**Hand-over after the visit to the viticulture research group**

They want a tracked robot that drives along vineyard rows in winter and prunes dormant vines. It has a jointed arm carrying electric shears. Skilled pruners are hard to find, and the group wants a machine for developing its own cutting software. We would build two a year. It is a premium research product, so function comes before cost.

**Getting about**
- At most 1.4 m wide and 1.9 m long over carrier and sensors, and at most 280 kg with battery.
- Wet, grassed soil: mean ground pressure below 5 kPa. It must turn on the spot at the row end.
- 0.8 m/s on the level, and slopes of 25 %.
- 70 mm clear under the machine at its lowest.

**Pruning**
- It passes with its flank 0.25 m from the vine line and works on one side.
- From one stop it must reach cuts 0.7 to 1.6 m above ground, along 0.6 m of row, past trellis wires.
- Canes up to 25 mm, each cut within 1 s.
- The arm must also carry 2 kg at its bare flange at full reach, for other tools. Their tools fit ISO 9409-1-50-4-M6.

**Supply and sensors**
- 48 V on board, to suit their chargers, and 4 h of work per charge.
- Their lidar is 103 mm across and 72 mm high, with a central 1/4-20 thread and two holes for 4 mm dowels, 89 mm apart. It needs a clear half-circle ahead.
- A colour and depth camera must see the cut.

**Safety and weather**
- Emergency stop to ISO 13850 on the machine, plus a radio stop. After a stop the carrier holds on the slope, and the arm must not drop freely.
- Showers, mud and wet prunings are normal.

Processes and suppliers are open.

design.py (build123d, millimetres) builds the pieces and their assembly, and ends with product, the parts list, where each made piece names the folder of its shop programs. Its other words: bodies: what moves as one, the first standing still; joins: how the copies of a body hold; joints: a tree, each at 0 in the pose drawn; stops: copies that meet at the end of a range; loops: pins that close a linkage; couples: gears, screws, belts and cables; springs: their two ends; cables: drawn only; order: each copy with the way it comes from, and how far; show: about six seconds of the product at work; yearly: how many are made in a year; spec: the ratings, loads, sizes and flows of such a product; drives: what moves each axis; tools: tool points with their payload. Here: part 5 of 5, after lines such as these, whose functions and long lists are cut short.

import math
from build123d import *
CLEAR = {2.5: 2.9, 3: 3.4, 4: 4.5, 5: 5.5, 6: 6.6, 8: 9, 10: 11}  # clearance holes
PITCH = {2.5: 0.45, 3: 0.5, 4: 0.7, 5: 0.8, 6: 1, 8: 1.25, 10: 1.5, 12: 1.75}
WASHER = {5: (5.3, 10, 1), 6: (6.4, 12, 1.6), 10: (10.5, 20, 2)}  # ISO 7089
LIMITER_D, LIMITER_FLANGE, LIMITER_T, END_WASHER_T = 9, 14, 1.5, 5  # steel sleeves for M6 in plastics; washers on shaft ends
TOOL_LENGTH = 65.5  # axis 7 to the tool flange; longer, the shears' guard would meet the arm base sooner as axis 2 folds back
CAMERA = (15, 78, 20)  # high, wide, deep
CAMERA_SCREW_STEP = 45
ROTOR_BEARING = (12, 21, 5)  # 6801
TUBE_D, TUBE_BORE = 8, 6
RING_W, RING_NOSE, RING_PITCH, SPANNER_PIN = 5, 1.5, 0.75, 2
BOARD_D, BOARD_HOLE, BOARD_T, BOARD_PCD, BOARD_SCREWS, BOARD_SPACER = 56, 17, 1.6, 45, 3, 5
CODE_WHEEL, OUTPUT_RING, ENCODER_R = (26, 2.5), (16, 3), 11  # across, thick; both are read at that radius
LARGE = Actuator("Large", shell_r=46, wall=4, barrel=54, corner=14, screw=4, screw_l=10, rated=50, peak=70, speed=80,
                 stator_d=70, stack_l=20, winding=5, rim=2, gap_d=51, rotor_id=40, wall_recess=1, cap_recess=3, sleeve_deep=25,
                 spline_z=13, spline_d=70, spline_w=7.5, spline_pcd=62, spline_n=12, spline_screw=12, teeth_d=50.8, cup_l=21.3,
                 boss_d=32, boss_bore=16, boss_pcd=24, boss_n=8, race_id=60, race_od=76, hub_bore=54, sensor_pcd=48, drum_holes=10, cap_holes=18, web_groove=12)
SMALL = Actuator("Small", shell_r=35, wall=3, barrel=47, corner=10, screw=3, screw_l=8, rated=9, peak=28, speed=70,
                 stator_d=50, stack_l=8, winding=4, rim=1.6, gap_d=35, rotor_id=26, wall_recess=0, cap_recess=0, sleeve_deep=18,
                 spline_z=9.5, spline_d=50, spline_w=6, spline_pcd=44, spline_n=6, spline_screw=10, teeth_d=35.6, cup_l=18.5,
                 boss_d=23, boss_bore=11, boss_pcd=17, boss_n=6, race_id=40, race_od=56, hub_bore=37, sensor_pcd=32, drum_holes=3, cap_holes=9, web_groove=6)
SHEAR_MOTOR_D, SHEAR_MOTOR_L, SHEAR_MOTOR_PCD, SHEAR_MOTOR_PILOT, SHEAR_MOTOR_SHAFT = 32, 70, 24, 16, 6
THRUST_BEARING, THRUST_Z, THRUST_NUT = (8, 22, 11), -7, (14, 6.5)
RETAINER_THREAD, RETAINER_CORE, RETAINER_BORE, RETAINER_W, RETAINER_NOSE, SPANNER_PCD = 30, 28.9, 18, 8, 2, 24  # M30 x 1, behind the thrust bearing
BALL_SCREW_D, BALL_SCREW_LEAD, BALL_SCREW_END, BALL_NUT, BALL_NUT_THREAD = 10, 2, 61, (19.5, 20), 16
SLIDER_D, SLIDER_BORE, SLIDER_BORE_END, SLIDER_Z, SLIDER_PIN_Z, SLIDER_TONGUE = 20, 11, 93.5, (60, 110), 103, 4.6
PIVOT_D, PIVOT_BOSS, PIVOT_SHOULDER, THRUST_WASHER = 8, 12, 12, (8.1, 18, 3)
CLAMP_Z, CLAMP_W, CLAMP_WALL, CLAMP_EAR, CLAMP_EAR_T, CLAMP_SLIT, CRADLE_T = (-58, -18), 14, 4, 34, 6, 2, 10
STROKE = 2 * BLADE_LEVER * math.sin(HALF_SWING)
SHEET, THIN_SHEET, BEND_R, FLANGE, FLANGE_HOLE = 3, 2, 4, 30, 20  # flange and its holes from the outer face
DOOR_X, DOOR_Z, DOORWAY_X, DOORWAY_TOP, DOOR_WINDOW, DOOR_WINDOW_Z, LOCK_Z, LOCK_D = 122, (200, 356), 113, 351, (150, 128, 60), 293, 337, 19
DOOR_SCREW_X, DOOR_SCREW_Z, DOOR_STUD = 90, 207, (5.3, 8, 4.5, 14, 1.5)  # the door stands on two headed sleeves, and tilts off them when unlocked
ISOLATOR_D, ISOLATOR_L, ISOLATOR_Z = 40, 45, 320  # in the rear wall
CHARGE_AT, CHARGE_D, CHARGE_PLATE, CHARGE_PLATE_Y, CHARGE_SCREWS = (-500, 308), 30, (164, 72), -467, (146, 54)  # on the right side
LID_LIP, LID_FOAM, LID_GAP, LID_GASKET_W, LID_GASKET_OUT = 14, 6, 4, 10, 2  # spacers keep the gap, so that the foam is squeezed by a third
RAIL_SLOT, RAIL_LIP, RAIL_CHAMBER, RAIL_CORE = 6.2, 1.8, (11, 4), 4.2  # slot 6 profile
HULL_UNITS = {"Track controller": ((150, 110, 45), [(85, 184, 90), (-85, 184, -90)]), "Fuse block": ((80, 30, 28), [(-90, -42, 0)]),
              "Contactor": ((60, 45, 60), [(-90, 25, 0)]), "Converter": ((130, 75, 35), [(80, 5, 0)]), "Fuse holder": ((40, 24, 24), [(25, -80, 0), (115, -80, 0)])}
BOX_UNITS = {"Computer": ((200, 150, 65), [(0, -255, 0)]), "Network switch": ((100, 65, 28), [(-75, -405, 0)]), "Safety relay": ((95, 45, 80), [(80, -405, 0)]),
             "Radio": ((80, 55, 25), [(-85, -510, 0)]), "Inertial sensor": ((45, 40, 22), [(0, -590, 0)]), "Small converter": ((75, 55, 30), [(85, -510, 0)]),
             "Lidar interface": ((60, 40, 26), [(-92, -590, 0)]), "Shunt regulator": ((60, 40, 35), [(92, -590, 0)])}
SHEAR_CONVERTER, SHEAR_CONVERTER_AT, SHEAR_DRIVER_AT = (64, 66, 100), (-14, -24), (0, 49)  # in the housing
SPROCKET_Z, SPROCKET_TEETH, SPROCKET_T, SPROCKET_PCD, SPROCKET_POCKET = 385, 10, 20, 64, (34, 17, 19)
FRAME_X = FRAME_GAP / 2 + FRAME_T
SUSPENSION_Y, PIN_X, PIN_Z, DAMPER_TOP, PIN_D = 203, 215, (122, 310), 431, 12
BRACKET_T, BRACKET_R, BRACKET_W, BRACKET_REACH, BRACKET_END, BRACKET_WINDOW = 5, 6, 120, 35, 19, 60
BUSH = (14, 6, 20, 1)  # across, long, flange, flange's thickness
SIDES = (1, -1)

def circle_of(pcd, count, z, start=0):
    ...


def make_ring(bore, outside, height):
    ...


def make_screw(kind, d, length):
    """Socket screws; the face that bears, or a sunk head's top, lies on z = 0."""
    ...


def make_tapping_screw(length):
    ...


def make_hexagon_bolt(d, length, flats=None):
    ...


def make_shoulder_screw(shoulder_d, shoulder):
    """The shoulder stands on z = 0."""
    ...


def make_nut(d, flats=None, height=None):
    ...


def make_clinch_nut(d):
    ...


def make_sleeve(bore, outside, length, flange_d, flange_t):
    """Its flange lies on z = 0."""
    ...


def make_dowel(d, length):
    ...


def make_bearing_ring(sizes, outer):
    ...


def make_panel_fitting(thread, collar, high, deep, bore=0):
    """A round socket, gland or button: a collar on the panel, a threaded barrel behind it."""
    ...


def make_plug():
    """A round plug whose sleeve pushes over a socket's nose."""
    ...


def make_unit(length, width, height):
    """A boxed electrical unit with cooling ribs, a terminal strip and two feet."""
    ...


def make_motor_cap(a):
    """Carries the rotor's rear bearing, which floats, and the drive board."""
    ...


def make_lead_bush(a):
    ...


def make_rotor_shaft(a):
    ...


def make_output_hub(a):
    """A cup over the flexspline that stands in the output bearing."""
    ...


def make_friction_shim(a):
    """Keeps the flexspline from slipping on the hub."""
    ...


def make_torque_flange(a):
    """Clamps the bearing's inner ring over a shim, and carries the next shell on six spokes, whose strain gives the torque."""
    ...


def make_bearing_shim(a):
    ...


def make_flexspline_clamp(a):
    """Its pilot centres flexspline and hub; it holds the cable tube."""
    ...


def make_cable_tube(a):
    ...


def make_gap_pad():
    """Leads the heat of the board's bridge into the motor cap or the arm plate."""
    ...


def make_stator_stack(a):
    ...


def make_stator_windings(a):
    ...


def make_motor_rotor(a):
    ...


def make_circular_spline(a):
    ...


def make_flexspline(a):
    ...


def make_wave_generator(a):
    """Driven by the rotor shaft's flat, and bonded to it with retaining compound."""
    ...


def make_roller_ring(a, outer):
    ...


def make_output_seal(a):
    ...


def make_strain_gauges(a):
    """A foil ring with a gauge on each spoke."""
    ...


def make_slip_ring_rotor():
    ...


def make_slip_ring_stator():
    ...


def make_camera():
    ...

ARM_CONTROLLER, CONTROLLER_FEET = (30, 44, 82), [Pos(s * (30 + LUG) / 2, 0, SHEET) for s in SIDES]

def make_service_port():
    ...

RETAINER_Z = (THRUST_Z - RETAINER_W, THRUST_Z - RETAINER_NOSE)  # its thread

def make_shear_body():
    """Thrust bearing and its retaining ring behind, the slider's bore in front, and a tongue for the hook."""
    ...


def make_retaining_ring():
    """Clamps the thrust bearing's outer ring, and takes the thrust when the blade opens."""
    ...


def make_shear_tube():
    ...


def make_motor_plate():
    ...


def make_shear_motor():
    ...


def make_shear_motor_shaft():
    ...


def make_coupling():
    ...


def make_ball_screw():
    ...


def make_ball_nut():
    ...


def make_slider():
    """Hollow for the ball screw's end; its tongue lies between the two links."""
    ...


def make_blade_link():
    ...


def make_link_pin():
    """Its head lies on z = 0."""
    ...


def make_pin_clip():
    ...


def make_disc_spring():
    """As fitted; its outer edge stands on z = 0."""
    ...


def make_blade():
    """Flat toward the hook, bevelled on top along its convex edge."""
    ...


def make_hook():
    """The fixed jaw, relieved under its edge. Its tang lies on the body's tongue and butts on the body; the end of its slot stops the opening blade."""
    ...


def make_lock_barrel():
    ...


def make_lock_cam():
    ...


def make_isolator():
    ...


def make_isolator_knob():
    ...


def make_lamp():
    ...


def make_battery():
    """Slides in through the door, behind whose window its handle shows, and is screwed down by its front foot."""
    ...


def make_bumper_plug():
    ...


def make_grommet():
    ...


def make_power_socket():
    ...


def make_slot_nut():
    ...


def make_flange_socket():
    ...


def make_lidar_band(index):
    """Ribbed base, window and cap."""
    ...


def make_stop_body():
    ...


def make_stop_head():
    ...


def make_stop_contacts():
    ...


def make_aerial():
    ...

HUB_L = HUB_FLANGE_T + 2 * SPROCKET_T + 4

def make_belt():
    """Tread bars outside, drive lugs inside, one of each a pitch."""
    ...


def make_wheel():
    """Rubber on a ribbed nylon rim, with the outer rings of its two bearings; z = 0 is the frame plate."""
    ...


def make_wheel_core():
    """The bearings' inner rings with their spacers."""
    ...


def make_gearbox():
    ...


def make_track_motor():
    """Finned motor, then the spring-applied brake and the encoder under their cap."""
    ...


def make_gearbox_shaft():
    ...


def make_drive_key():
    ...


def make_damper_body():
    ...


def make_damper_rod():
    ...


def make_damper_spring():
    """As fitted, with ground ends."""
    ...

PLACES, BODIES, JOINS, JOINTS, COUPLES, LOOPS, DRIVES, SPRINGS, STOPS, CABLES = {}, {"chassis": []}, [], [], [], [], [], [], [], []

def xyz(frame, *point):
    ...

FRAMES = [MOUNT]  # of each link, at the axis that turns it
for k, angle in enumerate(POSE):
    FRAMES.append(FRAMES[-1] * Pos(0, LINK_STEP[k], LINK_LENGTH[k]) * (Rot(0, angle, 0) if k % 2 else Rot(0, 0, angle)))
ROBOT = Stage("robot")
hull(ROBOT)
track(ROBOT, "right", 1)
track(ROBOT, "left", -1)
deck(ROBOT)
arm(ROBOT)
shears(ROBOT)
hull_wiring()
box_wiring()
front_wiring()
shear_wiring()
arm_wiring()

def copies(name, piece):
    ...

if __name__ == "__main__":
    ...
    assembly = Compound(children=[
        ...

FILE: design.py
        *copies("Small motor cap", make_motor_cap(SMALL)),  # Small motor cap
        *copies("Small cable tube", make_cable_tube(SMALL)),  # Small cable tube
        *copies("Small rotor shaft", make_rotor_shaft(SMALL)),  # Small rotor shaft
        *copies("Small output hub", make_output_hub(SMALL)),  # Small output hub
        *copies("Small torque flange", make_torque_flange(SMALL)),  # Small torque flange
        *copies("Small flexspline clamp", make_flexspline_clamp(SMALL)),  # Small flexspline clamp
        *copies("Small friction shim", make_friction_shim(SMALL)),  # Small friction shim
        *copies("Small bearing shim", make_bearing_shim(SMALL)),  # Small bearing shim
        *copies("Small stator", make_stator_stack(SMALL)),  # Small stator
        *copies("Small windings", make_stator_windings(SMALL)),  # Small windings
        *copies("Small rotor", make_motor_rotor(SMALL)),  # Small rotor
        *copies("Small circular spline", make_circular_spline(SMALL)),  # Small circular spline
        *copies("Small flexspline", make_flexspline(SMALL)),  # Small flexspline
        *copies("Small wave generator", make_wave_generator(SMALL)),  # Small wave generator
        *copies("Small roller bearing outer ring", make_roller_ring(SMALL, True)),  # Small roller bearing outer ring
        *copies("Small roller bearing inner ring", make_roller_ring(SMALL, False)),  # Small roller bearing inner ring
        *copies("Small seal", make_output_seal(SMALL)),  # Small seal
        *copies("Small strain gauges", make_strain_gauges(SMALL)),  # Small strain gauges
        *copies("Rotor bearing inner ring", make_bearing_ring(ROTOR_BEARING, False)),  # Rotor bearing inner ring
        *copies("Rotor bearing outer ring", make_bearing_ring(ROTOR_BEARING, True)),  # Rotor bearing outer ring
        *copies("Motor encoder ring", make_ring(ROTOR_BEARING[0] + 0.05, *CODE_WHEEL)),  # Motor encoder ring
        *copies("Output encoder ring", make_ring(TUBE_D + 0.05, *OUTPUT_RING)),  # Output encoder ring
        *copies("Slip ring stator", make_slip_ring_stator()),  # Slip ring stator
        *copies("Slip ring rotor", make_slip_ring_rotor()),  # Slip ring rotor
        *copies("Board spacer", make_ring(2.7, 5, BOARD_SPACER)),  # Board spacer
        *copies("Gap pad", make_gap_pad()),  # Gap pad
        *copies("Arm controller", make_unit(*ARM_CONTROLLER)),  # Arm controller
        *copies("Camera", make_camera()),  # Camera
        *copies("Service port", make_service_port()),  # Service port
        *copies("Shear body", make_shear_body()),  # Shear body
        *copies("Shear tube", make_shear_tube()),  # Shear tube
        *copies("Motor plate", make_motor_plate()),  # Motor plate
        *copies("Slider", make_slider()),  # Slider
        *copies("Blade link", make_blade_link()),  # Blade link
        *copies("Blade", make_blade()),  # Blade
        *copies("Hook", make_hook()),  # Hook
        *copies("Shear motor", make_shear_motor()),  # Shear motor
        *copies("Shear motor shaft", make_shear_motor_shaft()),  # Shear motor shaft
        *copies("Coupling", make_coupling()),  # Coupling
        *copies("Ball screw", make_ball_screw()),  # Ball screw
        *copies("Ball nut", make_ball_nut()),  # Ball nut
        *copies("Thrust bearing inner ring", make_bearing_ring(THRUST_BEARING, False)),  # Thrust bearing inner ring
        *copies("Thrust bearing outer ring", make_bearing_ring(THRUST_BEARING, True)),  # Thrust bearing outer ring
        *copies("Retaining ring", make_retaining_ring()),  # Retaining ring
        *copies("Pivot screw", make_shoulder_screw(PIVOT_D, PIVOT_SHOULDER)),  # Pivot screw
        *copies("Thrust washer", make_ring(*THRUST_WASHER)),  # Thrust washer
        *copies("Disc spring", make_disc_spring()),  # Disc spring
        *copies("Link pin", make_link_pin()),  # Link pin
        *copies("Pin clip", make_pin_clip()),  # Pin clip
        *copies("Thrust nut", make_nut(8, *THRUST_NUT)),  # Thrust nut
        *copies("Belt", make_belt()),  # Belt
        *copies("Wheel", make_wheel()),  # Wheel
        *copies("Wheel core", make_wheel_core()),  # Wheel core
        *copies("Track gearbox", make_gearbox()),  # Track gearbox
        *copies("Track motor", make_track_motor()),  # Track motor
        *copies("Track gearbox shaft", make_gearbox_shaft()),  # Track gearbox shaft
        *copies("Drive key", make_drive_key()),  # Drive key
        *copies("Shaft washer", make_ring(8.4, 35, END_WASHER_T)),  # Shaft washer
        *copies("Wheel washer", make_ring(8.4, 26, END_WASHER_T)),  # Wheel washer
        *copies("Damper body", make_damper_body()),  # Damper body
        *copies("Damper rod", make_damper_rod()),  # Damper rod
        *copies("Damper spring", make_damper_spring()),  # Damper spring
        *copies("Long limiter", make_sleeve(CLEAR[6], LIMITER_D - 0.04, SPROCKET_T, LIMITER_FLANGE, LIMITER_T)),  # Long limiter
        *copies("Short limiter", make_sleeve(CLEAR[6], LIMITER_D - 0.04, CRADLE_T, LIMITER_FLANGE, LIMITER_T)),  # Short limiter
        *copies("Lead bush", make_lead_bush(SMALL)),  # Lead bush
        *copies("Short lead bush", make_lead_bush(LARGE)),  # Short lead bush
        *copies("Bush", make_sleeve(PIN_D, BUSH[0] + 0.06, *BUSH[1:])),  # Bush
        *copies("Suspension pin", make_shoulder_screw(PIN_D, BRACKET_W)),  # Suspension pin
        *copies("Battery", make_battery()),  # Battery
        *copies("Track controller", make_unit(*HULL_UNITS["Track controller"][0])),  # Track controller
        *copies("Fuse block", make_unit(*HULL_UNITS["Fuse block"][0])),  # Fuse block
        *copies("Contactor", make_unit(*HULL_UNITS["Contactor"][0])),  # Contactor
        *copies("Converter", make_unit(*HULL_UNITS["Converter"][0])),  # Converter
        *copies("Computer", make_unit(*BOX_UNITS["Computer"][0])),  # Computer
        *copies("Network switch", make_unit(*BOX_UNITS["Network switch"][0])),  # Network switch
        *copies("Safety relay", make_unit(*BOX_UNITS["Safety relay"][0])),  # Safety relay
        *copies("Radio", make_unit(*BOX_UNITS["Radio"][0])),  # Radio
        *copies("Inertial sensor", make_unit(*BOX_UNITS["Inertial sensor"][0])),  # Inertial sensor
        *copies("Small converter", make_unit(*BOX_UNITS["Small converter"][0])),  # Small converter
        *copies("Shear converter", make_unit(*SHEAR_CONVERTER)),  # Shear converter
        *copies("Fuse holder", make_unit(*HULL_UNITS["Fuse holder"][0])),  # Fuse holder
        *copies("Lidar interface", make_unit(*BOX_UNITS["Lidar interface"][0])),  # Lidar interface
        *copies("Shunt regulator", make_unit(*BOX_UNITS["Shunt regulator"][0])),  # Shunt regulator
        *copies("Lidar base", make_lidar_band(0)),  # Lidar base
        *copies("Lidar window", make_lidar_band(1)),  # Lidar window
        *copies("Lidar cap", make_lidar_band(2)),  # Lidar cap
        *copies("Lidar screw", make_hexagon_bolt(6.35, 25.4, flats=11.1)),  # Lidar screw
        *copies("Stop button", make_stop_body()),  # Stop button
        *copies("Stop button head", make_stop_head()),  # Stop button head
        *copies("Stop contacts", make_stop_contacts()),  # Stop contacts
        *copies("Reset button", make_panel_fitting(22, 25, 2, 30)),  # Reset button
        *copies("Button nut", make_ring(22, 29, 6)),  # Button nut
        *copies("Aerial", make_aerial()),  # Aerial
        *copies("Lamp", make_lamp()),  # Lamp
        *copies("Socket", make_panel_fitting(12, 16, 8, 10, 8)),  # Socket
        *copies("Plug", make_plug()),  # Plug
        *copies("Flange socket", make_flange_socket()),  # Flange socket
        *copies("Small gland", make_panel_fitting(12, 18, 16, 8, 7)),  # Small gland
        *copies("Cable gland", make_panel_fitting(16, 22, 18, 9, 10.5)),  # Cable gland
        *copies("Gland nut", make_nut(16, 22, 5)),  # Gland nut
        *copies("Panel nut", make_nut(12, 15, 3)),  # Panel nut
        *copies("Power socket", make_power_socket()),  # Power socket
        *copies("Lock barrel", make_lock_barrel()),  # Lock barrel
        *copies("Lock cam", make_lock_cam()),  # Lock cam
        *copies("Lock ring", make_nut(LOCK_D, 22, 2.8)),  # Lock ring
        *copies("Isolator", make_isolator()),  # Isolator
        *copies("Isolator knob", make_isolator_knob()),  # Isolator knob
        *copies("Isolator nut", make_nut(ISOLATOR_D, 48, 6)),  # Isolator nut
        *copies("Charge socket", make_panel_fitting(CHARGE_D, 38, 18, 25)),  # Charge socket
        *copies("Charge socket nut", make_nut(CHARGE_D, 36, 5)),  # Charge socket nut
        *copies("Door stud", make_sleeve(*DOOR_STUD)),  # Door stud
        *copies("Lid spacer", make_ring(5.3, 8, LID_GAP)),  # Lid spacer
        *copies("Grommet", make_grommet()),  # Grommet
        *copies("Tool gland", make_panel_fitting(12, 16, 10, 8, 5.5)),  # Tool gland
        *copies("Bumper plug", make_bumper_plug()),  # Bumper plug
        *copies("Slot nut", make_slot_nut()),  # Slot nut
        *copies("Tension screw", make_hexagon_bolt(12, 100)),  # Tension screw
        *copies("Thin nut M12", make_nut(12)),  # Thin nut M12
        *copies("Button screw M5x10", make_screw("button", 5, 10)),  # Button screw M5x10
        *copies("Button screw M5x12", make_screw("button", 5, 12)),  # Button screw M5x12
        *copies("Button screw M5x16", make_screw("button", 5, 16)),  # Button screw M5x16
        *copies("Button screw M5x20", make_screw("button", 5, 20)),  # Button screw M5x20
        *copies("Button screw M5x40", make_screw("button", 5, 40)),  # Button screw M5x40
        *copies("Button screw M5x50", make_screw("button", 5, 50)),  # Button screw M5x50
        *copies("Button screw M5x8", make_screw("button", 5, 8)),  # Button screw M5x8
        *copies("Button screw M6x12", make_screw("button", 6, 12)),  # Button screw M6x12
        *copies("Button screw M6x20", make_screw("button", 6, 20)),  # Button screw M6x20
        *copies("Cap screw M2.5x12", make_screw("cap", 2.5, 12)),  # Cap screw M2.5x12
        *copies("Cap screw M3x10", make_screw("cap", 3, 10)),  # Cap screw M3x10
        *copies("Cap screw M3x12", make_screw("cap", 3, 12)),  # Cap screw M3x12
        *copies("Cap screw M3x14", make_screw("cap", 3, 14)),  # Cap screw M3x14
        *copies("Cap screw M3x8", make_screw("cap", 3, 8)),  # Cap screw M3x8
        *copies("Cap screw M4x16", make_screw("cap", 4, 16)),  # Cap screw M4x16
        *copies("Cap screw M4x20", make_screw("cap", 4, 20)),  # Cap screw M4x20
        *copies("Cap screw M5x10", make_screw("cap", 5, 10)),  # Cap screw M5x10
        *copies("Cap screw M5x12", make_screw("cap", 5, 12)),  # Cap screw M5x12
        *copies("Cap screw M5x16", make_screw("cap", 5, 16)),  # Cap screw M5x16
        *copies("Cap screw M5x8", make_screw("cap", 5, 8)),  # Cap screw M5x8
        *copies("Cap screw M6x25", make_screw("cap", 6, 25)),  # Cap screw M6x25
        *copies("Cap screw M6x30", make_screw("cap", 6, 30)),  # Cap screw M6x30
        *copies("Clinch nut M5", make_clinch_nut(5)),  # Clinch nut M5
        *copies("Clinch nut M6", make_clinch_nut(6)),  # Clinch nut M6
        *copies("Dowel 4x12", make_dowel(4, 12)),  # Dowel 4x12
        *copies("Dowel 6x16", make_dowel(6, 16)),  # Dowel 6x16
        *copies("Hexagon bolt M5x12", make_hexagon_bolt(5, 12)),  # Hexagon bolt M5x12
        *copies("Hexagon bolt M6x12", make_hexagon_bolt(6, 12)),  # Hexagon bolt M6x12
        *copies("Hexagon bolt M8x20", make_hexagon_bolt(8, 20)),  # Hexagon bolt M8x20
        *copies("Lock nut M10", make_nut(10)),  # Lock nut M10
        *copies("Lock nut M3", make_nut(3)),  # Lock nut M3
        *copies("Lock nut M4", make_nut(4)),  # Lock nut M4
        *copies("Lock nut M6", make_nut(6)),  # Lock nut M6
        *copies("Shell screw M3x16", make_screw("sunk", 3, 16)),  # Shell screw M3x16
        *copies("Shell screw M3x8", make_screw("sunk", 3, 8)),  # Shell screw M3x8
        *copies("Shell screw M4x10", make_screw("sunk", 4, 10)),  # Shell screw M4x10
        *copies("Sunk screw M3x8", make_screw("sunk", 3, 8)),  # Sunk screw M3x8
        *copies("Sunk screw M4x8", make_screw("sunk", 4, 8)),  # Sunk screw M4x8
        *copies("Sunk screw M4x10", make_screw("sunk", 4, 10)),  # Sunk screw M4x10
        *copies("Tapping screw 4.2x13", make_tapping_screw(13)),  # Tapping screw 4.2x13
        *copies("Tapping screw 4.2x16", make_tapping_screw(16)),  # Tapping screw 4.2x16
        *copies("Washer M10", make_ring(*WASHER[10])),  # Washer M10
        *copies("Washer M5", make_ring(*WASHER[5])),  # Washer M5
        *copies("Washer M6", make_ring(*WASHER[6])),  # Washer M6
    ])

STEEL, STRONG_STEEL, BENT, ALLOY = "mild steel S235", "structural steel S355", "aluminium 5052-H32", "aluminium 6061-T6"
BLACK, NAVY, BLUE, WHITE = "black paint", "#1c2c55 paint", "#1450c8 paint", "white paint"
LARGE_MOTOR = "frameless torque motor 70 x 20, bore 40, 0.85 N m at 6 A continuous, 1.1 N m at 8 A, with Hall sensors and thermistor"
SMALL_MOTOR = "frameless torque motor 50 x 8, bore 26, 0.25 N m at 4 A, with Hall sensors and thermistor"
LARGE_GEAR = "strain wave reducer, high-torque cup component set 20, 100 to 1, 52 N m, bore 12"  # it passes on 70% of the motor's torque
SMALL_GEAR = "strain wave reducer, high-torque cup component set 14, 100 to 1, 10 N m, bore 12"
LARGE_BEARING = "crossed roller bearing 60 x 76 x 8, 8.7 kN"
SMALL_BEARING = "crossed roller bearing 40 x 56 x 8, 5.9 kN"
SLIP_RING_NAME = "capsule slip ring 22 x 16 with flying leads, two ways of 8 A and eight signal ways, rubber spigot"
# It runs for 1.5 s a cut, about twice a minute; its few watts of heat leave through the motor plate and the aluminium body.
SHEAR_MOTOR = "brushless planetary gear motor 32 mm, 24 V 120 W, 1300 rpm, 0.55 N m at 5 A, 0.8 N m at 7.3 A, Hall sensors"
BALL_SCREW = "ball screw 10 x 2 with a threaded round nut, 2.4 kN"
TRACK_WHEEL = "track wheel 160 x 50, rubber on nylon, with two sealed ball bearings 6204"
GEAR_MOTOR_NAME = "brushless gear motor 48 V 750 W, sealed planetary gearbox 30 to 1, 60 N m, with encoder and 48 V spring-applied brake"
DAMPER = "coil-over damper 351 mm, 26 mm stroke, spring 21 N/mm, 166 mm free"
LIDAR = "16-beam lidar 103 x 72, 12 V 8 W, Ethernet"
ISOLATOR_NAME = "battery isolator switch 58 V 150 A, quarter turn with detents"
STOP_BUTTON = "illuminated emergency stop button 24 V, 22 mm, 30 mm head, twist release, 2 NC"


def made(folder, material, finish, **more):
    return {"folder": folder, "material": material, "finish": finish, **more}


def bought(name, material, finish, grams, **more):
    return {"bought": name, "material": material, "finish": finish, "grams": grams, **more}


def thread(d, start, run, male=False, pitch=None):
    return {"male": male, "d": d, "pitch": pitch or PITCH[d], "from": list(start), "to": [p + q for p, q in zip(start, run)]}


def nose_thread(a, male):
    return [thread(a.thread_d, (0, 0, a.race_top + RING_NOSE), (0, 0, RING_W - RING_NOSE), male, RING_PITCH)]


def retainer_thread(male):
    return [thread(RETAINER_THREAD, (0, 0, RETAINER_Z[0]), (0, 0, RETAINER_W - RETAINER_NOSE), male, 1)]


product = {
    "name": "Tracked grapevine pruning robot",
    "yearly": 2,
    "pieces": {
        "Hull side": made("hull_side", STEEL, BLACK),
        "Hull socket side": made("hull_socket_side", STEEL, BLACK),
        "Socket plate": made("socket_plate", BENT, "aluminium"),
        "Hull belly": made("hull_belly", STEEL, BLACK),
        "Hull front": made("hull_front", STEEL, BLACK),
        "Tray": made("tray", STEEL, BLACK),
        "Cross bar": made("cross_bar", STEEL, BLACK),
        "Battery door": made("battery_door", STEEL, BLACK),
        "Bumper": made("bumper", STEEL, "#3a3a3c paint"),
        "Bumper stay": made("bumper_stay", STEEL, BLACK),
        "Hull bracket": made("hull_bracket", STRONG_STEEL, BLACK),
        "Knuckle": made("knuckle", STRONG_STEEL, BLACK),
        "Wishbone": made("wishbone", STRONG_STEEL, BLACK),
        "Frame plate": made("frame_plate", STEEL, BLACK),
        "Top spacer": made("top_spacer", ALLOY, "aluminium"),
        "Low spacer": made("low_spacer", ALLOY, "aluminium"),
        "Deck": made("deck", BENT, NAVY),
        "Hatch": made("hatch", BENT, NAVY),
        "Skirt": made("skirt", BENT, NAVY),
        "Strap lug": made("strap_lug", BENT, NAVY),
        "Right truss": made("right_truss", BENT, NAVY),
        "Left truss": made("left_truss", BENT, NAVY),
        "End truss": made("end_truss", BENT, NAVY),
        "Rear hood": made("rear_hood", BENT, NAVY),
        "Box tub": made("box_tub", BENT, BLUE),
        "Box front": made("box_front", BENT, BLUE),
        "Box back": made("box_back", BENT, BLUE),
        "Box lid": made("box_lid", BENT, BLUE),
        "Lid gasket": made("lid_gasket", "foam", "black rubber"),
        "Patch panel": made("patch_panel", BENT, BLACK),
        "Lidar shelf": made("lidar_shelf", BENT, BLACK),
        "Battery strap": made("battery_strap", BENT, "aluminium"),
        "Battery guide": made("battery_guide", "acetal (POM)", "black plastic"),
        "Bumper strip": made("bumper_strip", BENT, "aluminium"),
        "Side plate": made("side_plate", BENT, "aluminium"),
        "Riser": made("riser", ALLOY, "aluminium"),
        "Arm plate": made("arm_plate", ALLOY, "aluminium"),
        "Lidar plate": made("lidar_plate", ALLOY, "aluminium"),
        "Rail": made("rail", "aluminium 6063-T6", "aluminium"),
        "Button box": made("button_box", "PA12", "black plastic"),
        "Button back": made("button_back", BENT, BLACK),
        "Button gasket": made("button_gasket", "foam", "black rubber"),
        "Supply housing": made("supply_housing", "PA12", "#26282b plastic"),
        "Housing gasket": made("housing_gasket", "foam", "black rubber"),
        "Cradle": made("cradle", "PA12", "black plastic"),
        "Shear guard": made("shear_guard", "PA12", "black plastic"),
        "Axle": made("axle", "steel C45", "zinc steel"),
        "Frame tie": made("frame_tie", "steel C45", "zinc steel"),
        "Sprocket hub": made("sprocket_hub", "steel C45", "zinc steel"),
        "Sprocket": made("sprocket", "acetal (POM)", "black plastic"),
        "Arm mount": made("arm_mount", ALLOY, BLACK),
        "Arm base": made("arm_base", ALLOY, WHITE),
        "Connector panel": made("connector_panel", "PA12", "#2a3a9a paint"),
        "Shoulder shell": made("shoulder_shell", "aluminium A356", WHITE),
        "Upper arm shell": made("upper_arm_shell", "aluminium A356", WHITE),
        "Elbow shell": made("elbow_shell", "aluminium A356", WHITE),
        "Forearm shell": made("forearm_shell", "aluminium A356", WHITE),
        "Wrist shell": made("wrist_shell", "aluminium A356", WHITE),
        "Hand shell": made("hand_shell", "aluminium A356", WHITE),
        "Interface shell": made("interface_shell", "PA12", WHITE),
        "Tool flange": made("tool_flange", ALLOY, "aluminium"),
        "Drive board": made("drive_board", "FR4", "green"),
        "Large housing": made("large_housing", ALLOY, WHITE, inside="aluminium", threads=nose_thread(LARGE, False)),
        "Large bearing nut": made("large_bearing_nut", ALLOY, "aluminium", threads=nose_thread(LARGE, True)),
        "Large motor cap": made("large_motor_cap", ALLOY, "aluminium"),
        "Large cable tube": made("large_cable_tube", ALLOY, "aluminium"),
        "Large rotor shaft": made("large_rotor_shaft", "aluminium 7075-T6", "aluminium"),
        "Large output hub": made("large_output_hub", "aluminium 7075-T6", "aluminium"),
        "Large torque flange": made("large_torque_flange", "aluminium 7075-T6", "aluminium"),
        "Large flexspline clamp": made("large_flexspline_clamp", "aluminium 7075-T6", "aluminium"),
        "Large friction shim": bought("diamond-coated friction shim 0.2 for a size 20 flexspline", "steel", "nickel", 0.8),
        "Large bearing shim": bought("laminated peel shim 60.2 x 64, leaves of 0.025, 0.5 as fitted", "stainless steel", "stainless steel", 1.5),
        "Large stator": bought(LARGE_MOTOR, "laminated silicon steel", "steel", 206),
        "Large windings": bought(LARGE_MOTOR, "copper, potted", "copper", 51),
        "Large rotor": bought(LARGE_MOTOR, "steel ring with neodymium magnets", "nickel", 123),
        "Large circular spline": bought(LARGE_GEAR, "cast iron", "grey steel", 130),
        "Large flexspline": bought(LARGE_GEAR, "alloy steel", "bright steel", 56),
        "Large wave generator": bought(LARGE_GEAR, "bearing steel", "bright steel", 84),
        "Large roller bearing outer ring": bought(LARGE_BEARING, "bearing steel", "ground steel", 50),
        "Large roller bearing inner ring": bought(LARGE_BEARING, "bearing steel", "ground steel", 40),
        "Large seal": bought("rotary lip seal 64 x 70 x 3", "rubber NBR", "black rubber", 2),
        "Large strain gauges": bought("strain gauge foil ring, full bridge 1 kohm, 69 mm", "polyimide", "#c8821e plastic", 0.5),
        "Small housing": made("small_housing", ALLOY, WHITE, inside="aluminium", threads=nose_thread(SMALL, False)),
        "Small bearing nut": made("small_bearing_nut", ALLOY, "aluminium", threads=nose_thread(SMALL, True)),
        "Small motor cap": made("small_motor_cap", ALLOY, "aluminium"),
        "Small cable tube": made("small_cable_tube", ALLOY, "aluminium"),
        "Small rotor shaft": made("small_rotor_shaft", "aluminium 7075-T6", "aluminium"),
        "Small output hub": made("small_output_hub", "aluminium 7075-T6", "aluminium"),
        "Small torque flange": made("small_torque_flange", "aluminium 7075-T6", "aluminium"),
        "Small flexspline clamp": made("small_flexspline_clamp", "aluminium 7075-T6", "aluminium"),
        "Small friction shim": bought("diamond-coated friction shim 0.2 for a size 14 flexspline", "steel", "nickel", 0.4),
        "Small bearing shim": bought("laminated peel shim 40.2 x 44, leaves of 0.025, 0.5 as fitted", "stainless steel", "stainless steel", 1),
        "Small stator": bought(SMALL_MOTOR, "laminated silicon steel", "steel", 40),
        "Small windings": bought(SMALL_MOTOR, "copper, potted", "copper", 21),
        "Small rotor": bought(SMALL_MOTOR, "steel ring with neodymium magnets", "nickel", 33),
        "Small circular spline": bought(SMALL_GEAR, "cast iron", "grey steel", 45),
        "Small flexspline": bought(SMALL_GEAR, "alloy steel", "bright steel", 18),
        "Small wave generator": bought(SMALL_GEAR, "bearing steel", "bright steel", 27),
        "Small roller bearing outer ring": bought(SMALL_BEARING, "bearing steel", "ground steel", 35),
        "Small roller bearing inner ring": bought(SMALL_BEARING, "bearing steel", "ground steel", 27),
        "Small seal": bought("rotary lip seal 44 x 50 x 3", "rubber NBR", "black rubber", 2),
        "Small strain gauges": bought("strain gauge foil ring, full bridge 1 kohm, 49 mm", "polyimide", "#c8821e plastic", 0.5),
        "Rotor bearing inner ring": {"bought": "BEARING 6801"},
        "Rotor bearing outer ring": {"bought": "BEARING 6801"},
        "Motor encoder ring": bought("reflective optical code wheel on its hub 12 x 26 x 2.5, 865 lines", "aluminium", "aluminium", 3),
        "Output encoder ring": bought("absolute encoder magnet ring 8 x 16 x 3, two poles, N42", "sintered neodymium", "nickel", 3.4),
        "Slip ring stator": bought(SLIP_RING_NAME, "plastic", "black plastic", 9),
        "Slip ring rotor": bought(SLIP_RING_NAME, "rubber", "black rubber", 6),
        "Board spacer": bought("spacer sleeve 2.7 x 5 x 5", "aluminium", "aluminium", 0.2),
        "Gap pad": bought("self-adhesive thermal gap pad 10 x 10 x 6, 8 W/m K, insulating", "silicone rubber, ceramic filled", "grey rubber", 1.9),
        "Arm controller": bought("embedded arm controller module 24 V 8 W, Ethernet and CAN FD", "aluminium", "dark grey paint", 140),
        "Camera": bought("colour and depth camera module 24 V 3 W, single-pair Ethernet", "aluminium", "black plastic", 60, threads=[thread(3, (0, s * CAMERA_SCREW_STEP / 2, -CAMERA[2]), (0, 0, 8)) for s in SIDES]),
        "Service port": bought("panel data socket, USB or HDMI", "steel", "nickel", 4),
        "Shear body": made("shear_body", "aluminium 7075-T6", "aluminium", threads=retainer_thread(False)),
        "Retaining ring": made("retaining_ring", "aluminium 7075-T6", "aluminium", threads=retainer_thread(True)),
        "Shear tube": made("shear_tube", ALLOY, BLACK),
        "Motor plate": made("motor_plate", ALLOY, "aluminium"),
        "Slider": made("slider", "stainless steel 303", "stainless steel", threads=[thread(BALL_NUT_THREAD, (0, 0, SLIDER_Z[0]), (0, 0, 9), pitch=1)]),
        "Blade link": made("blade_link", "steel C45", "blackened steel"),
        "Blade": made("blade", "stainless steel 420", "ground steel"),
        "Hook": made("hook", "stainless steel 420", "ground steel"),
        "Shear motor": bought(SHEAR_MOTOR, "steel", "steel", 270, threads=[thread(3, xyz(spot, 0, 0, 0), (0, 0, -6)) for spot in circle_of(SHEAR_MOTOR_PCD, 4, 0)]),
        "Shear motor shaft": bought(SHEAR_MOTOR, "steel", "steel", 8),
        "Coupling": bought("shaft coupling 15 x 17, D-bore 6", "aluminium", "aluminium", 7),
        "Ball screw": bought(BALL_SCREW, "bearing steel", "ground steel", 45, threads=[thread(8, (0, 0, THRUST_Z), (0, 0, -THRUST_NUT[1] - 0.5), True, 1)]),
        "Ball nut": bought(BALL_SCREW, "bearing steel", "ground steel", 38, threads=[thread(BALL_NUT_THREAD, (0, 0, 0), (0, 0, 7.5), True, 1)]),
        "Thrust bearing inner ring": bought("double-row angular contact ball bearing 30/8-2RS, 8 x 22 x 11", "bearing steel", "ground steel", 6),
        "Thrust bearing outer ring": bought("double-row angular contact ball bearing 30/8-2RS, 8 x 22 x 11", "bearing steel", "ground steel", 14),
        "Pivot screw": bought("shoulder screw 8 x 12, M6, ISO 7379, 12.9", "alloy steel 12.9", "blackened steel", 12, threads=[thread(6, (0, 0, -2.6), (0, 0, -8.4), True)]),
        "Thrust washer": bought("hardened and ground thrust washer 8.1 x 18 x 3", "bearing steel", "ground steel", 4.8),
        "Disc spring": bought("disc spring DIN 2093 A, 12.5 x 6.2 x 0.7, 660 N", "spring steel 51CrV4", "blackened steel", 0.51),
        "Link pin": bought("hardened headed pin 6 x 12 with a groove for an E-clip", "bearing steel", "ground steel", 3.3),
        "Pin clip": {"bought": "DIN6799 4"},
        "Thrust nut": bought("bearing lock nut M8 x 1 with a set screw", "steel", "blackened steel", 6, threads=[thread(8, (0, 0, 0), (0, 0, THRUST_NUT[1]), pitch=1)]),
        "Belt": bought("rubber track belt 318 x 3072, 48 pitches of 64", "rubber, with fabric plies and steel cords", "#3d3936 rubber", 12500),
        "Wheel": bought(TRACK_WHEEL, "rubber on nylon", "black rubber", 850),
        "Wheel core": bought(TRACK_WHEEL, "bearing steel", "steel", 140),
        "Track gearbox": bought(GEAR_MOTOR_NAME, "aluminium and steel", "aluminium", 3600),
        "Track motor": bought(GEAR_MOTOR_NAME, "aluminium and steel", "aluminium", 4200),
        "Track gearbox shaft": bought(GEAR_MOTOR_NAME, "steel", "steel", 620, threads=[thread(8, (0, 0, FRAME_X + HUB_L / 2 - 1), (0, 0, -22))]),
        "Drive key": bought("parallel key 8 x 7 x 40, DIN 6885 A", "steel", "steel", 17),
        "Shaft washer": bought("shaft end washer 8.4 x 35 x 5", "steel", "zinc steel", 35),
        "Wheel washer": bought("shaft end washer 8.4 x 26 x 5", "steel", "zinc steel", 18),
        "Damper body": bought(DAMPER, "aluminium and steel", "aluminium", 480),
        "Damper rod": bought(DAMPER, "steel", "chrome", 330),
        "Damper spring": bought(DAMPER, "spring steel", "#1a2238 paint", 285),
        "Long limiter": bought("headed compression limiter M6 x 20", "steel", "zinc steel", 6),
        "Short limiter": bought("headed compression limiter M6 x 10", "steel", "zinc steel", 3),
        "Lead bush": bought("insulating cable bush 5 x 6", "PA6", "white plastic", 0.1),
        "Short lead bush": bought("insulating cable bush 5 x 3", "PA6", "white plastic", 0.05),
        "Bush": bought("flanged composite bush 12 x 14 x 7, flange 20", "mild steel strip with sintered bronze and PTFE lining", "tin-plated steel", 3.35),
        "Suspension pin": bought("shoulder screw 12 x 120, M10, ISO 7379, 12.9", "alloy steel 12.9", "zinc steel", 130, threads=[thread(10, (0, 0, -3), (0, 0, -13), True)]),
        "Battery": bought("lithium iron phosphate battery 48 V 40 Ah with protection circuit, thermistors and plug terminals", "steel case", "black paint", 18000),
        "Track controller": bought("brushless motor controller 48 V 25 A, 50 A peak, CAN, with brake output", "aluminium and plastic", "dark grey paint", 850),
        "Fuse block": bought("covered fuse block 58 V with an 80 A main fuse and branch fuses of 15 A, 15 A and 5 A", "aluminium and plastic", "dark grey paint", 140),
        "Contactor": bought("DC contactor 48 V 100 A, 24 V coil", "aluminium and plastic", "dark grey paint", 380),
        "Converter": bought("DC converter 48 V to 24 V 20 A", "aluminium and plastic", "dark grey paint", 600),
        "Computer": bought("fanless computer 12 V 60 W", "aluminium and plastic", "dark grey paint", 2100),
        "Network switch": bought("Ethernet switch 12 V 4 W, 5 ports", "aluminium and plastic", "dark grey paint", 220),
        "Safety relay": bought("two-channel safety relay 24 V with delayed contacts and reset", "aluminium and plastic", "dark grey paint", 280),
        "Radio": bought("radio remote and stop receiver 12 V 2 W", "aluminium and plastic", "dark grey paint", 130),
        "Inertial sensor": bought("inertial sensor 5 V 0.5 W, USB", "aluminium and plastic", "dark grey paint", 50),
        "Small converter": bought("DC converter 48 V to 12 V 10 A", "aluminium and plastic", "dark grey paint", 280),
        "Shear converter": bought("DC converter 48 V to 24 V 10 A, current limited", "aluminium and plastic", "dark grey paint", 600),
        "Fuse holder": bought("covered blade fuse holder 58 V with a 7.5 A fuse", "aluminium and plastic", "dark grey paint", 30),
        "Lidar interface": bought("lidar interface box 12 V with a 3 A fuse, Ethernet", "aluminium and plastic", "dark grey paint", 70),
        "Shunt regulator": bought("shunt regulator 27 V with its resistor, 10 W, 300 W peak", "aluminium and plastic", "dark grey paint", 90),
        "Lidar base": bought(LIDAR, "aluminium", "aluminium", 300, threads=[thread(6.35, (0, 0, 0), (0, 0, 9), pitch=1.27)]),
        "Lidar window": bought(LIDAR, "polycarbonate", "#10241c plastic", 430),
        "Lidar cap": bought(LIDAR, "aluminium", "aluminium", 100),
        "Lidar screw": bought("hexagon screw 1/4-20 UNC x 1 inch", "stainless steel", "stainless steel", 8, threads=[thread(6.35, (0, 0, 0), (0, 0, -25.4), True, 1.27)]),
        "Stop button": bought(STOP_BUTTON, "PA6", "yellow plastic", 14, threads=[thread(22, (0, 0, 0), (0, 0, -13), True, 1.5)]),
        "Stop button head": bought(STOP_BUTTON, "PA6", "red plastic", 9),
        "Stop contacts": bought(STOP_BUTTON, "PA6", "grey plastic", 28),
        "Reset button": bought("panel push button 22 mm, momentary, flush, 24 V", "stainless steel", "stainless steel", 30, threads=[thread(22, (0, 0, 0), (0, 0, -20), True, 1.5)]),
        "Button nut": bought("fixing ring M22 x 1.5", "PA6", "grey plastic", 3, threads=[thread(22, (0, 0, 0), (0, 0, 6), pitch=1.5)]),
        "Aerial": bought("whip aerial 868 MHz, M6 stud", "steel and plastic", "black plastic", 45, threads=[thread(6, (0, 0, 0), (0, 0, -12), True)]),
        "Lamp": bought("LED marker lamp 12 V 2 W, M12 stud", "plastic", "#b9c2c8 plastic", 35, threads=[thread(12, (0, 0, 0), (0, 0, -10), True, 1)]),
        "Socket": bought("keyed circular panel socket M12, 12 A", "brass", "nickel", 10, threads=[thread(12, (0, 0, 0), (0, 0, -10), True, 1)]),
        "Plug": bought("keyed circular push-pull cable plug, 12 A", "brass and PUR", "black plastic", 12),
        "Flange socket": bought("keyed circular socket with a square flange, 12 A", "zinc", "black paint", 18),
        "Small gland": bought("cable gland M12 x 1", "PA6", "grey plastic", 5, threads=[thread(12, (0, 0, 0), (0, 0, -8), True, 1)]),
        "Cable gland": bought("cable gland M16 x 1.5", "PA6", "black plastic", 8, threads=[thread(16, (0, 0, 0), (0, 0, -9), True, 1.5)]),

        "Gland nut": bought("gland lock nut M16 x 1.5", "PA6", "black plastic", 2, threads=[thread(16, (0, 0, 0), (0, 0, 5), pitch=1.5)]),
        "Panel nut": bought("panel nut M12 x 1", "brass", "nickel", 2, threads=[thread(12, (0, 0, 0), (0, 0, 3), pitch=1)]),
        "Power socket": bought("keyed two-pole power socket XT60, 30 A", "PA6", "yellow plastic", 6),
        "Lock barrel": bought("cam lock 19 mm", "zinc", "chrome", 25, threads=[thread(LOCK_D, (0, 0, 0), (0, 0, -2 * SHEET), True, 1)]),
        "Lock cam": bought("cam lock 19 mm", "steel", "zinc steel", 12),
        "Lock ring": bought("panel nut M19 x 1", "brass", "nickel", 3, threads=[thread(LOCK_D, (0, 0, 0), (0, 0, 2.8), pitch=1)]),
        "Isolator": bought(ISOLATOR_NAME, "PA6", "black plastic", 110, threads=[thread(ISOLATOR_D, (0, 0, 0), (0, 0, -ISOLATOR_L), True, 1.5)]),
        "Isolator knob": bought(ISOLATOR_NAME, "PA6", "red plastic", 14),
        "Isolator nut": bought("fixing nut M40 x 1.5", "PA6", "black plastic", 5, threads=[thread(ISOLATOR_D, (0, 0, 0), (0, 0, 6), pitch=1.5)]),
        "Charge socket": bought("keyed charge socket 58 V 15 A with a sealing cap, M30", "PA6", "red plastic", 35, threads=[thread(CHARGE_D, (0, 0, 0), (0, 0, -25), True, 1.5)]),
        "Charge socket nut": bought("fixing nut M30 x 1.5", "PA6", "black plastic", 3, threads=[thread(CHARGE_D, (0, 0, 0), (0, 0, 5), pitch=1.5)]),
        "Door stud": bought("headed spacer sleeve 5.3 x 8 x 4.5, head 14", "stainless steel", "stainless steel", 2.5),
        "Lid spacer": bought("spacer sleeve 5.3 x 8 x 4", "aluminium", "aluminium", 0.3),
        "Grommet": bought("push-in grommet 30 x 24 with a tapered lip", "rubber", "black rubber", 4),
        "Tool gland": bought("cable gland M12 x 1", "PA6", "black plastic", 4, threads=[thread(12, (0, 0, 0), (0, 0, -8), True, 1)]),
        "Bumper plug": bought("domed tube plug 38 x 2", "TPE", "#3a3a3c plastic", 12),
        "Slot nut": bought("slot nut, slot 6, M5", "steel", "zinc steel", 4, threads=[thread(5, (0, 0, RAIL_LIP - 0.3), (0, 0, -4.9))]),
        "Tension screw": {"bought": "ISO4017 M12x100"},
        "Thin nut M12": {"bought": "ISO4035 M12"},
        "Button screw M5x10": {"bought": "ISO7380 M5x10", "finish": "stainless steel"},
        "Button screw M5x12": {"bought": "ISO7380 M5x12", "finish": "stainless steel"},
        "Button screw M5x16": {"bought": "ISO7380 M5x16", "finish": "stainless steel"},
        "Button screw M5x20": {"bought": "ISO7380 M5x20", "finish": "stainless steel"},
        "Button screw M5x40": {"bought": "ISO7380 M5x40", "finish": "stainless steel"},
        "Button screw M5x50": {"bought": "ISO7380 M5x50", "finish": "stainless steel"},
        "Button screw M5x8": {"bought": "ISO7380 M5x8", "finish": "stainless steel"},
        "Button screw M6x12": {"bought": "ISO7380 M6x12", "finish": "stainless steel"},
        "Button screw M6x20": {"bought": "ISO7380 M6x20", "finish": "stainless steel"},
        "Cap screw M2.5x12": {"bought": "ISO4762 M2.5x12", "finish": "stainless steel"},
        "Cap screw M3x10": {"bought": "ISO4762 M3x10 12.9", "finish": "zinc steel"},
        "Cap screw M3x12": {"bought": "ISO4762 M3x12 12.9", "finish": "zinc steel"},
        "Cap screw M3x14": {"bought": "ISO4762 M3x14 12.9", "finish": "zinc steel"},
        "Cap screw M3x8": {"bought": "ISO4762 M3x8", "finish": "stainless steel"},
        "Cap screw M4x16": {"bought": "ISO4762 M4x16", "finish": "stainless steel"},
        "Cap screw M4x20": {"bought": "ISO4762 M4x20", "finish": "stainless steel"},
        "Cap screw M5x10": {"bought": "ISO4762 M5x10", "finish": "stainless steel"},
        "Cap screw M5x12": {"bought": "ISO4762 M5x12", "finish": "stainless steel"},
        "Cap screw M5x16": {"bought": "ISO4762 M5x16", "finish": "stainless steel"},
        "Cap screw M5x8": {"bought": "ISO4762 M5x8", "finish": "stainless steel"},
        "Cap screw M6x25": {"bought": "ISO4762 M6x25", "finish": "stainless steel"},
        "Cap screw M6x30": {"bought": "ISO4762 M6x30", "finish": "stainless steel"},
        "Clinch nut M5": {"bought": "CLINCH M5"},
        "Clinch nut M6": {"bought": "CLINCH M6"},
        "Dowel 4x12": {"bought": "ISO2338 4x12"},
        "Dowel 6x16": {"bought": "ISO2338 6x16"},
        "Hexagon bolt M5x12": {"bought": "ISO4017 M5x12"},
        "Hexagon bolt M6x12": {"bought": "ISO4017 M6x12"},
        "Hexagon bolt M8x20": {"bought": "ISO4017 M8x20"},
        "Lock nut M10": {"bought": "ISO7040 M10"},
        "Lock nut M3": {"bought": "ISO10511 M3"},
        "Lock nut M4": {"bought": "ISO10511 M4"},
        "Lock nut M6": {"bought": "ISO7040 M6"},
        "Shell screw M3x16": {"bought": "ISO10642 M3x16", "finish": WHITE},
        "Shell screw M3x8": {"bought": "ISO10642 M3x8", "finish": WHITE},
        "Shell screw M4x10": {"bought": "ISO10642 M4x10", "finish": WHITE},
        "Sunk screw M3x8": {"bought": "ISO10642 M3x8 12.9", "finish": "zinc steel"},
        "Sunk screw M4x8": {"bought": "ISO10642 M4x8 12.9", "finish": "zinc steel"},
        "Sunk screw M4x10": {"bought": "ISO10642 M4x10"},
        "Tapping screw 4.2x13": {"bought": "TAPPING 4.2x13"},
        "Tapping screw 4.2x16": {"bought": "TAPPING 4.2x16"},
        "Washer M10": {"bought": "ISO7089 M10"},
        "Washer M5": {"bought": "ISO7089 M5"},
        "Washer M6": {"bought": "ISO7089 M6"},
    },
    "bodies": BODIES,
    "joins": JOINS,
    "joints": JOINTS,  # the ranges are the bare arm's; folded far, it would bring the shears against itself, which the controller forbids
    "stops": STOPS,
    "loops": LOOPS,
    "couples": COUPLES,
    "springs": SPRINGS,
    "drives": DRIVES,
    # The arm's 2 kg are its rating at the bare flange; the shears, of 1.5 kg, are what it carries in use.
    "tools": [{"on": "Tool flange-1", "at": xyz(FRAMES[7], 0, 0, TOOL_LENGTH), "payload_kg": 2}],
    # 48 V, 80 A: battery > main fuse > isolator > contactor > two track controllers (25 A, 50 A peak) > hybrid cables (three phases, brake, encoder) > gear motors.
    #   The charge socket reaches the battery through a 15 A fuse of its own.
    # 24 V, arm: isolator > 15 A fuse > converter > 7.5 A fuse > safety relay > contactor coil, and by its delayed contact > shunt regulator > power socket 1 > arm base >
    #   arm controller > seven drive boards in a chain (8 A peak in a motor, 6 A in all from the supply, plugs of 8.5 A; slip rings at axes 1, 3, 5, 7, with 2 power and 8 signal ways).
    #   Each board runs its motor and reads the Hall sensors, the thermistor, the code wheel, the output magnet and the gauges. The shunt regulator burns what a braking arm feeds back.
    #   The camera ends the chain, and sends its pictures down a pair in the same harness.
    # 24 V, shears, 8 A peak: contactor > 7.5 A fuse > red and black pair > shear converter > the eighth drive board > outside cable (three phases, Hall sensors) > shear motor.
    #   The computer commands it over CAN.
    # 12 V, 10 A: isolator > 5 A fuse > small converter > computer, network switch, lidar interface, radio, and by power socket 2 the lamps.
    # 5 V by USB: inertial sensor on the computer.
    # Stop: button (two channels), reset and radio stop > safety relay. It drops the contactor, which takes the power from tracks and shears and lets the track brakes close,
    #   and half a second later the arm's supply. The arm has no friction brakes: without supply each board shorts its motor's windings, and the arm sinks at about 5 degrees a second.
    "cables": CABLES,
    "order": ROBOT.steps,
    "show": [{"move": {"right track": 180, "left track": 180}, "seconds": 1},
             {"move": {"axis 1": 80, "axis 2": -70, "axis 3": 15, "axis 4": 60, "axis 5": -20, "axis 6": 20, "axis 7": 30}, "seconds": 1.6},
             {"move": {"cut": STROKE}, "seconds": 0.8},
             {"move": {"cut": 0}, "seconds": 0.8},
             {"move": {"axis 1": 95, "axis 2": -135, "axis 3": -3, "axis 4": 45, "axis 5": 10, "axis 6": 85, "axis 7": -20}, "seconds": 1.6},
             {"move": {"cut": STROKE}, "seconds": 0.8},
             {"move": {"cut": 0}, "seconds": 0.8}],
    "spec": {"grams": 210000, "volts": 48},
}
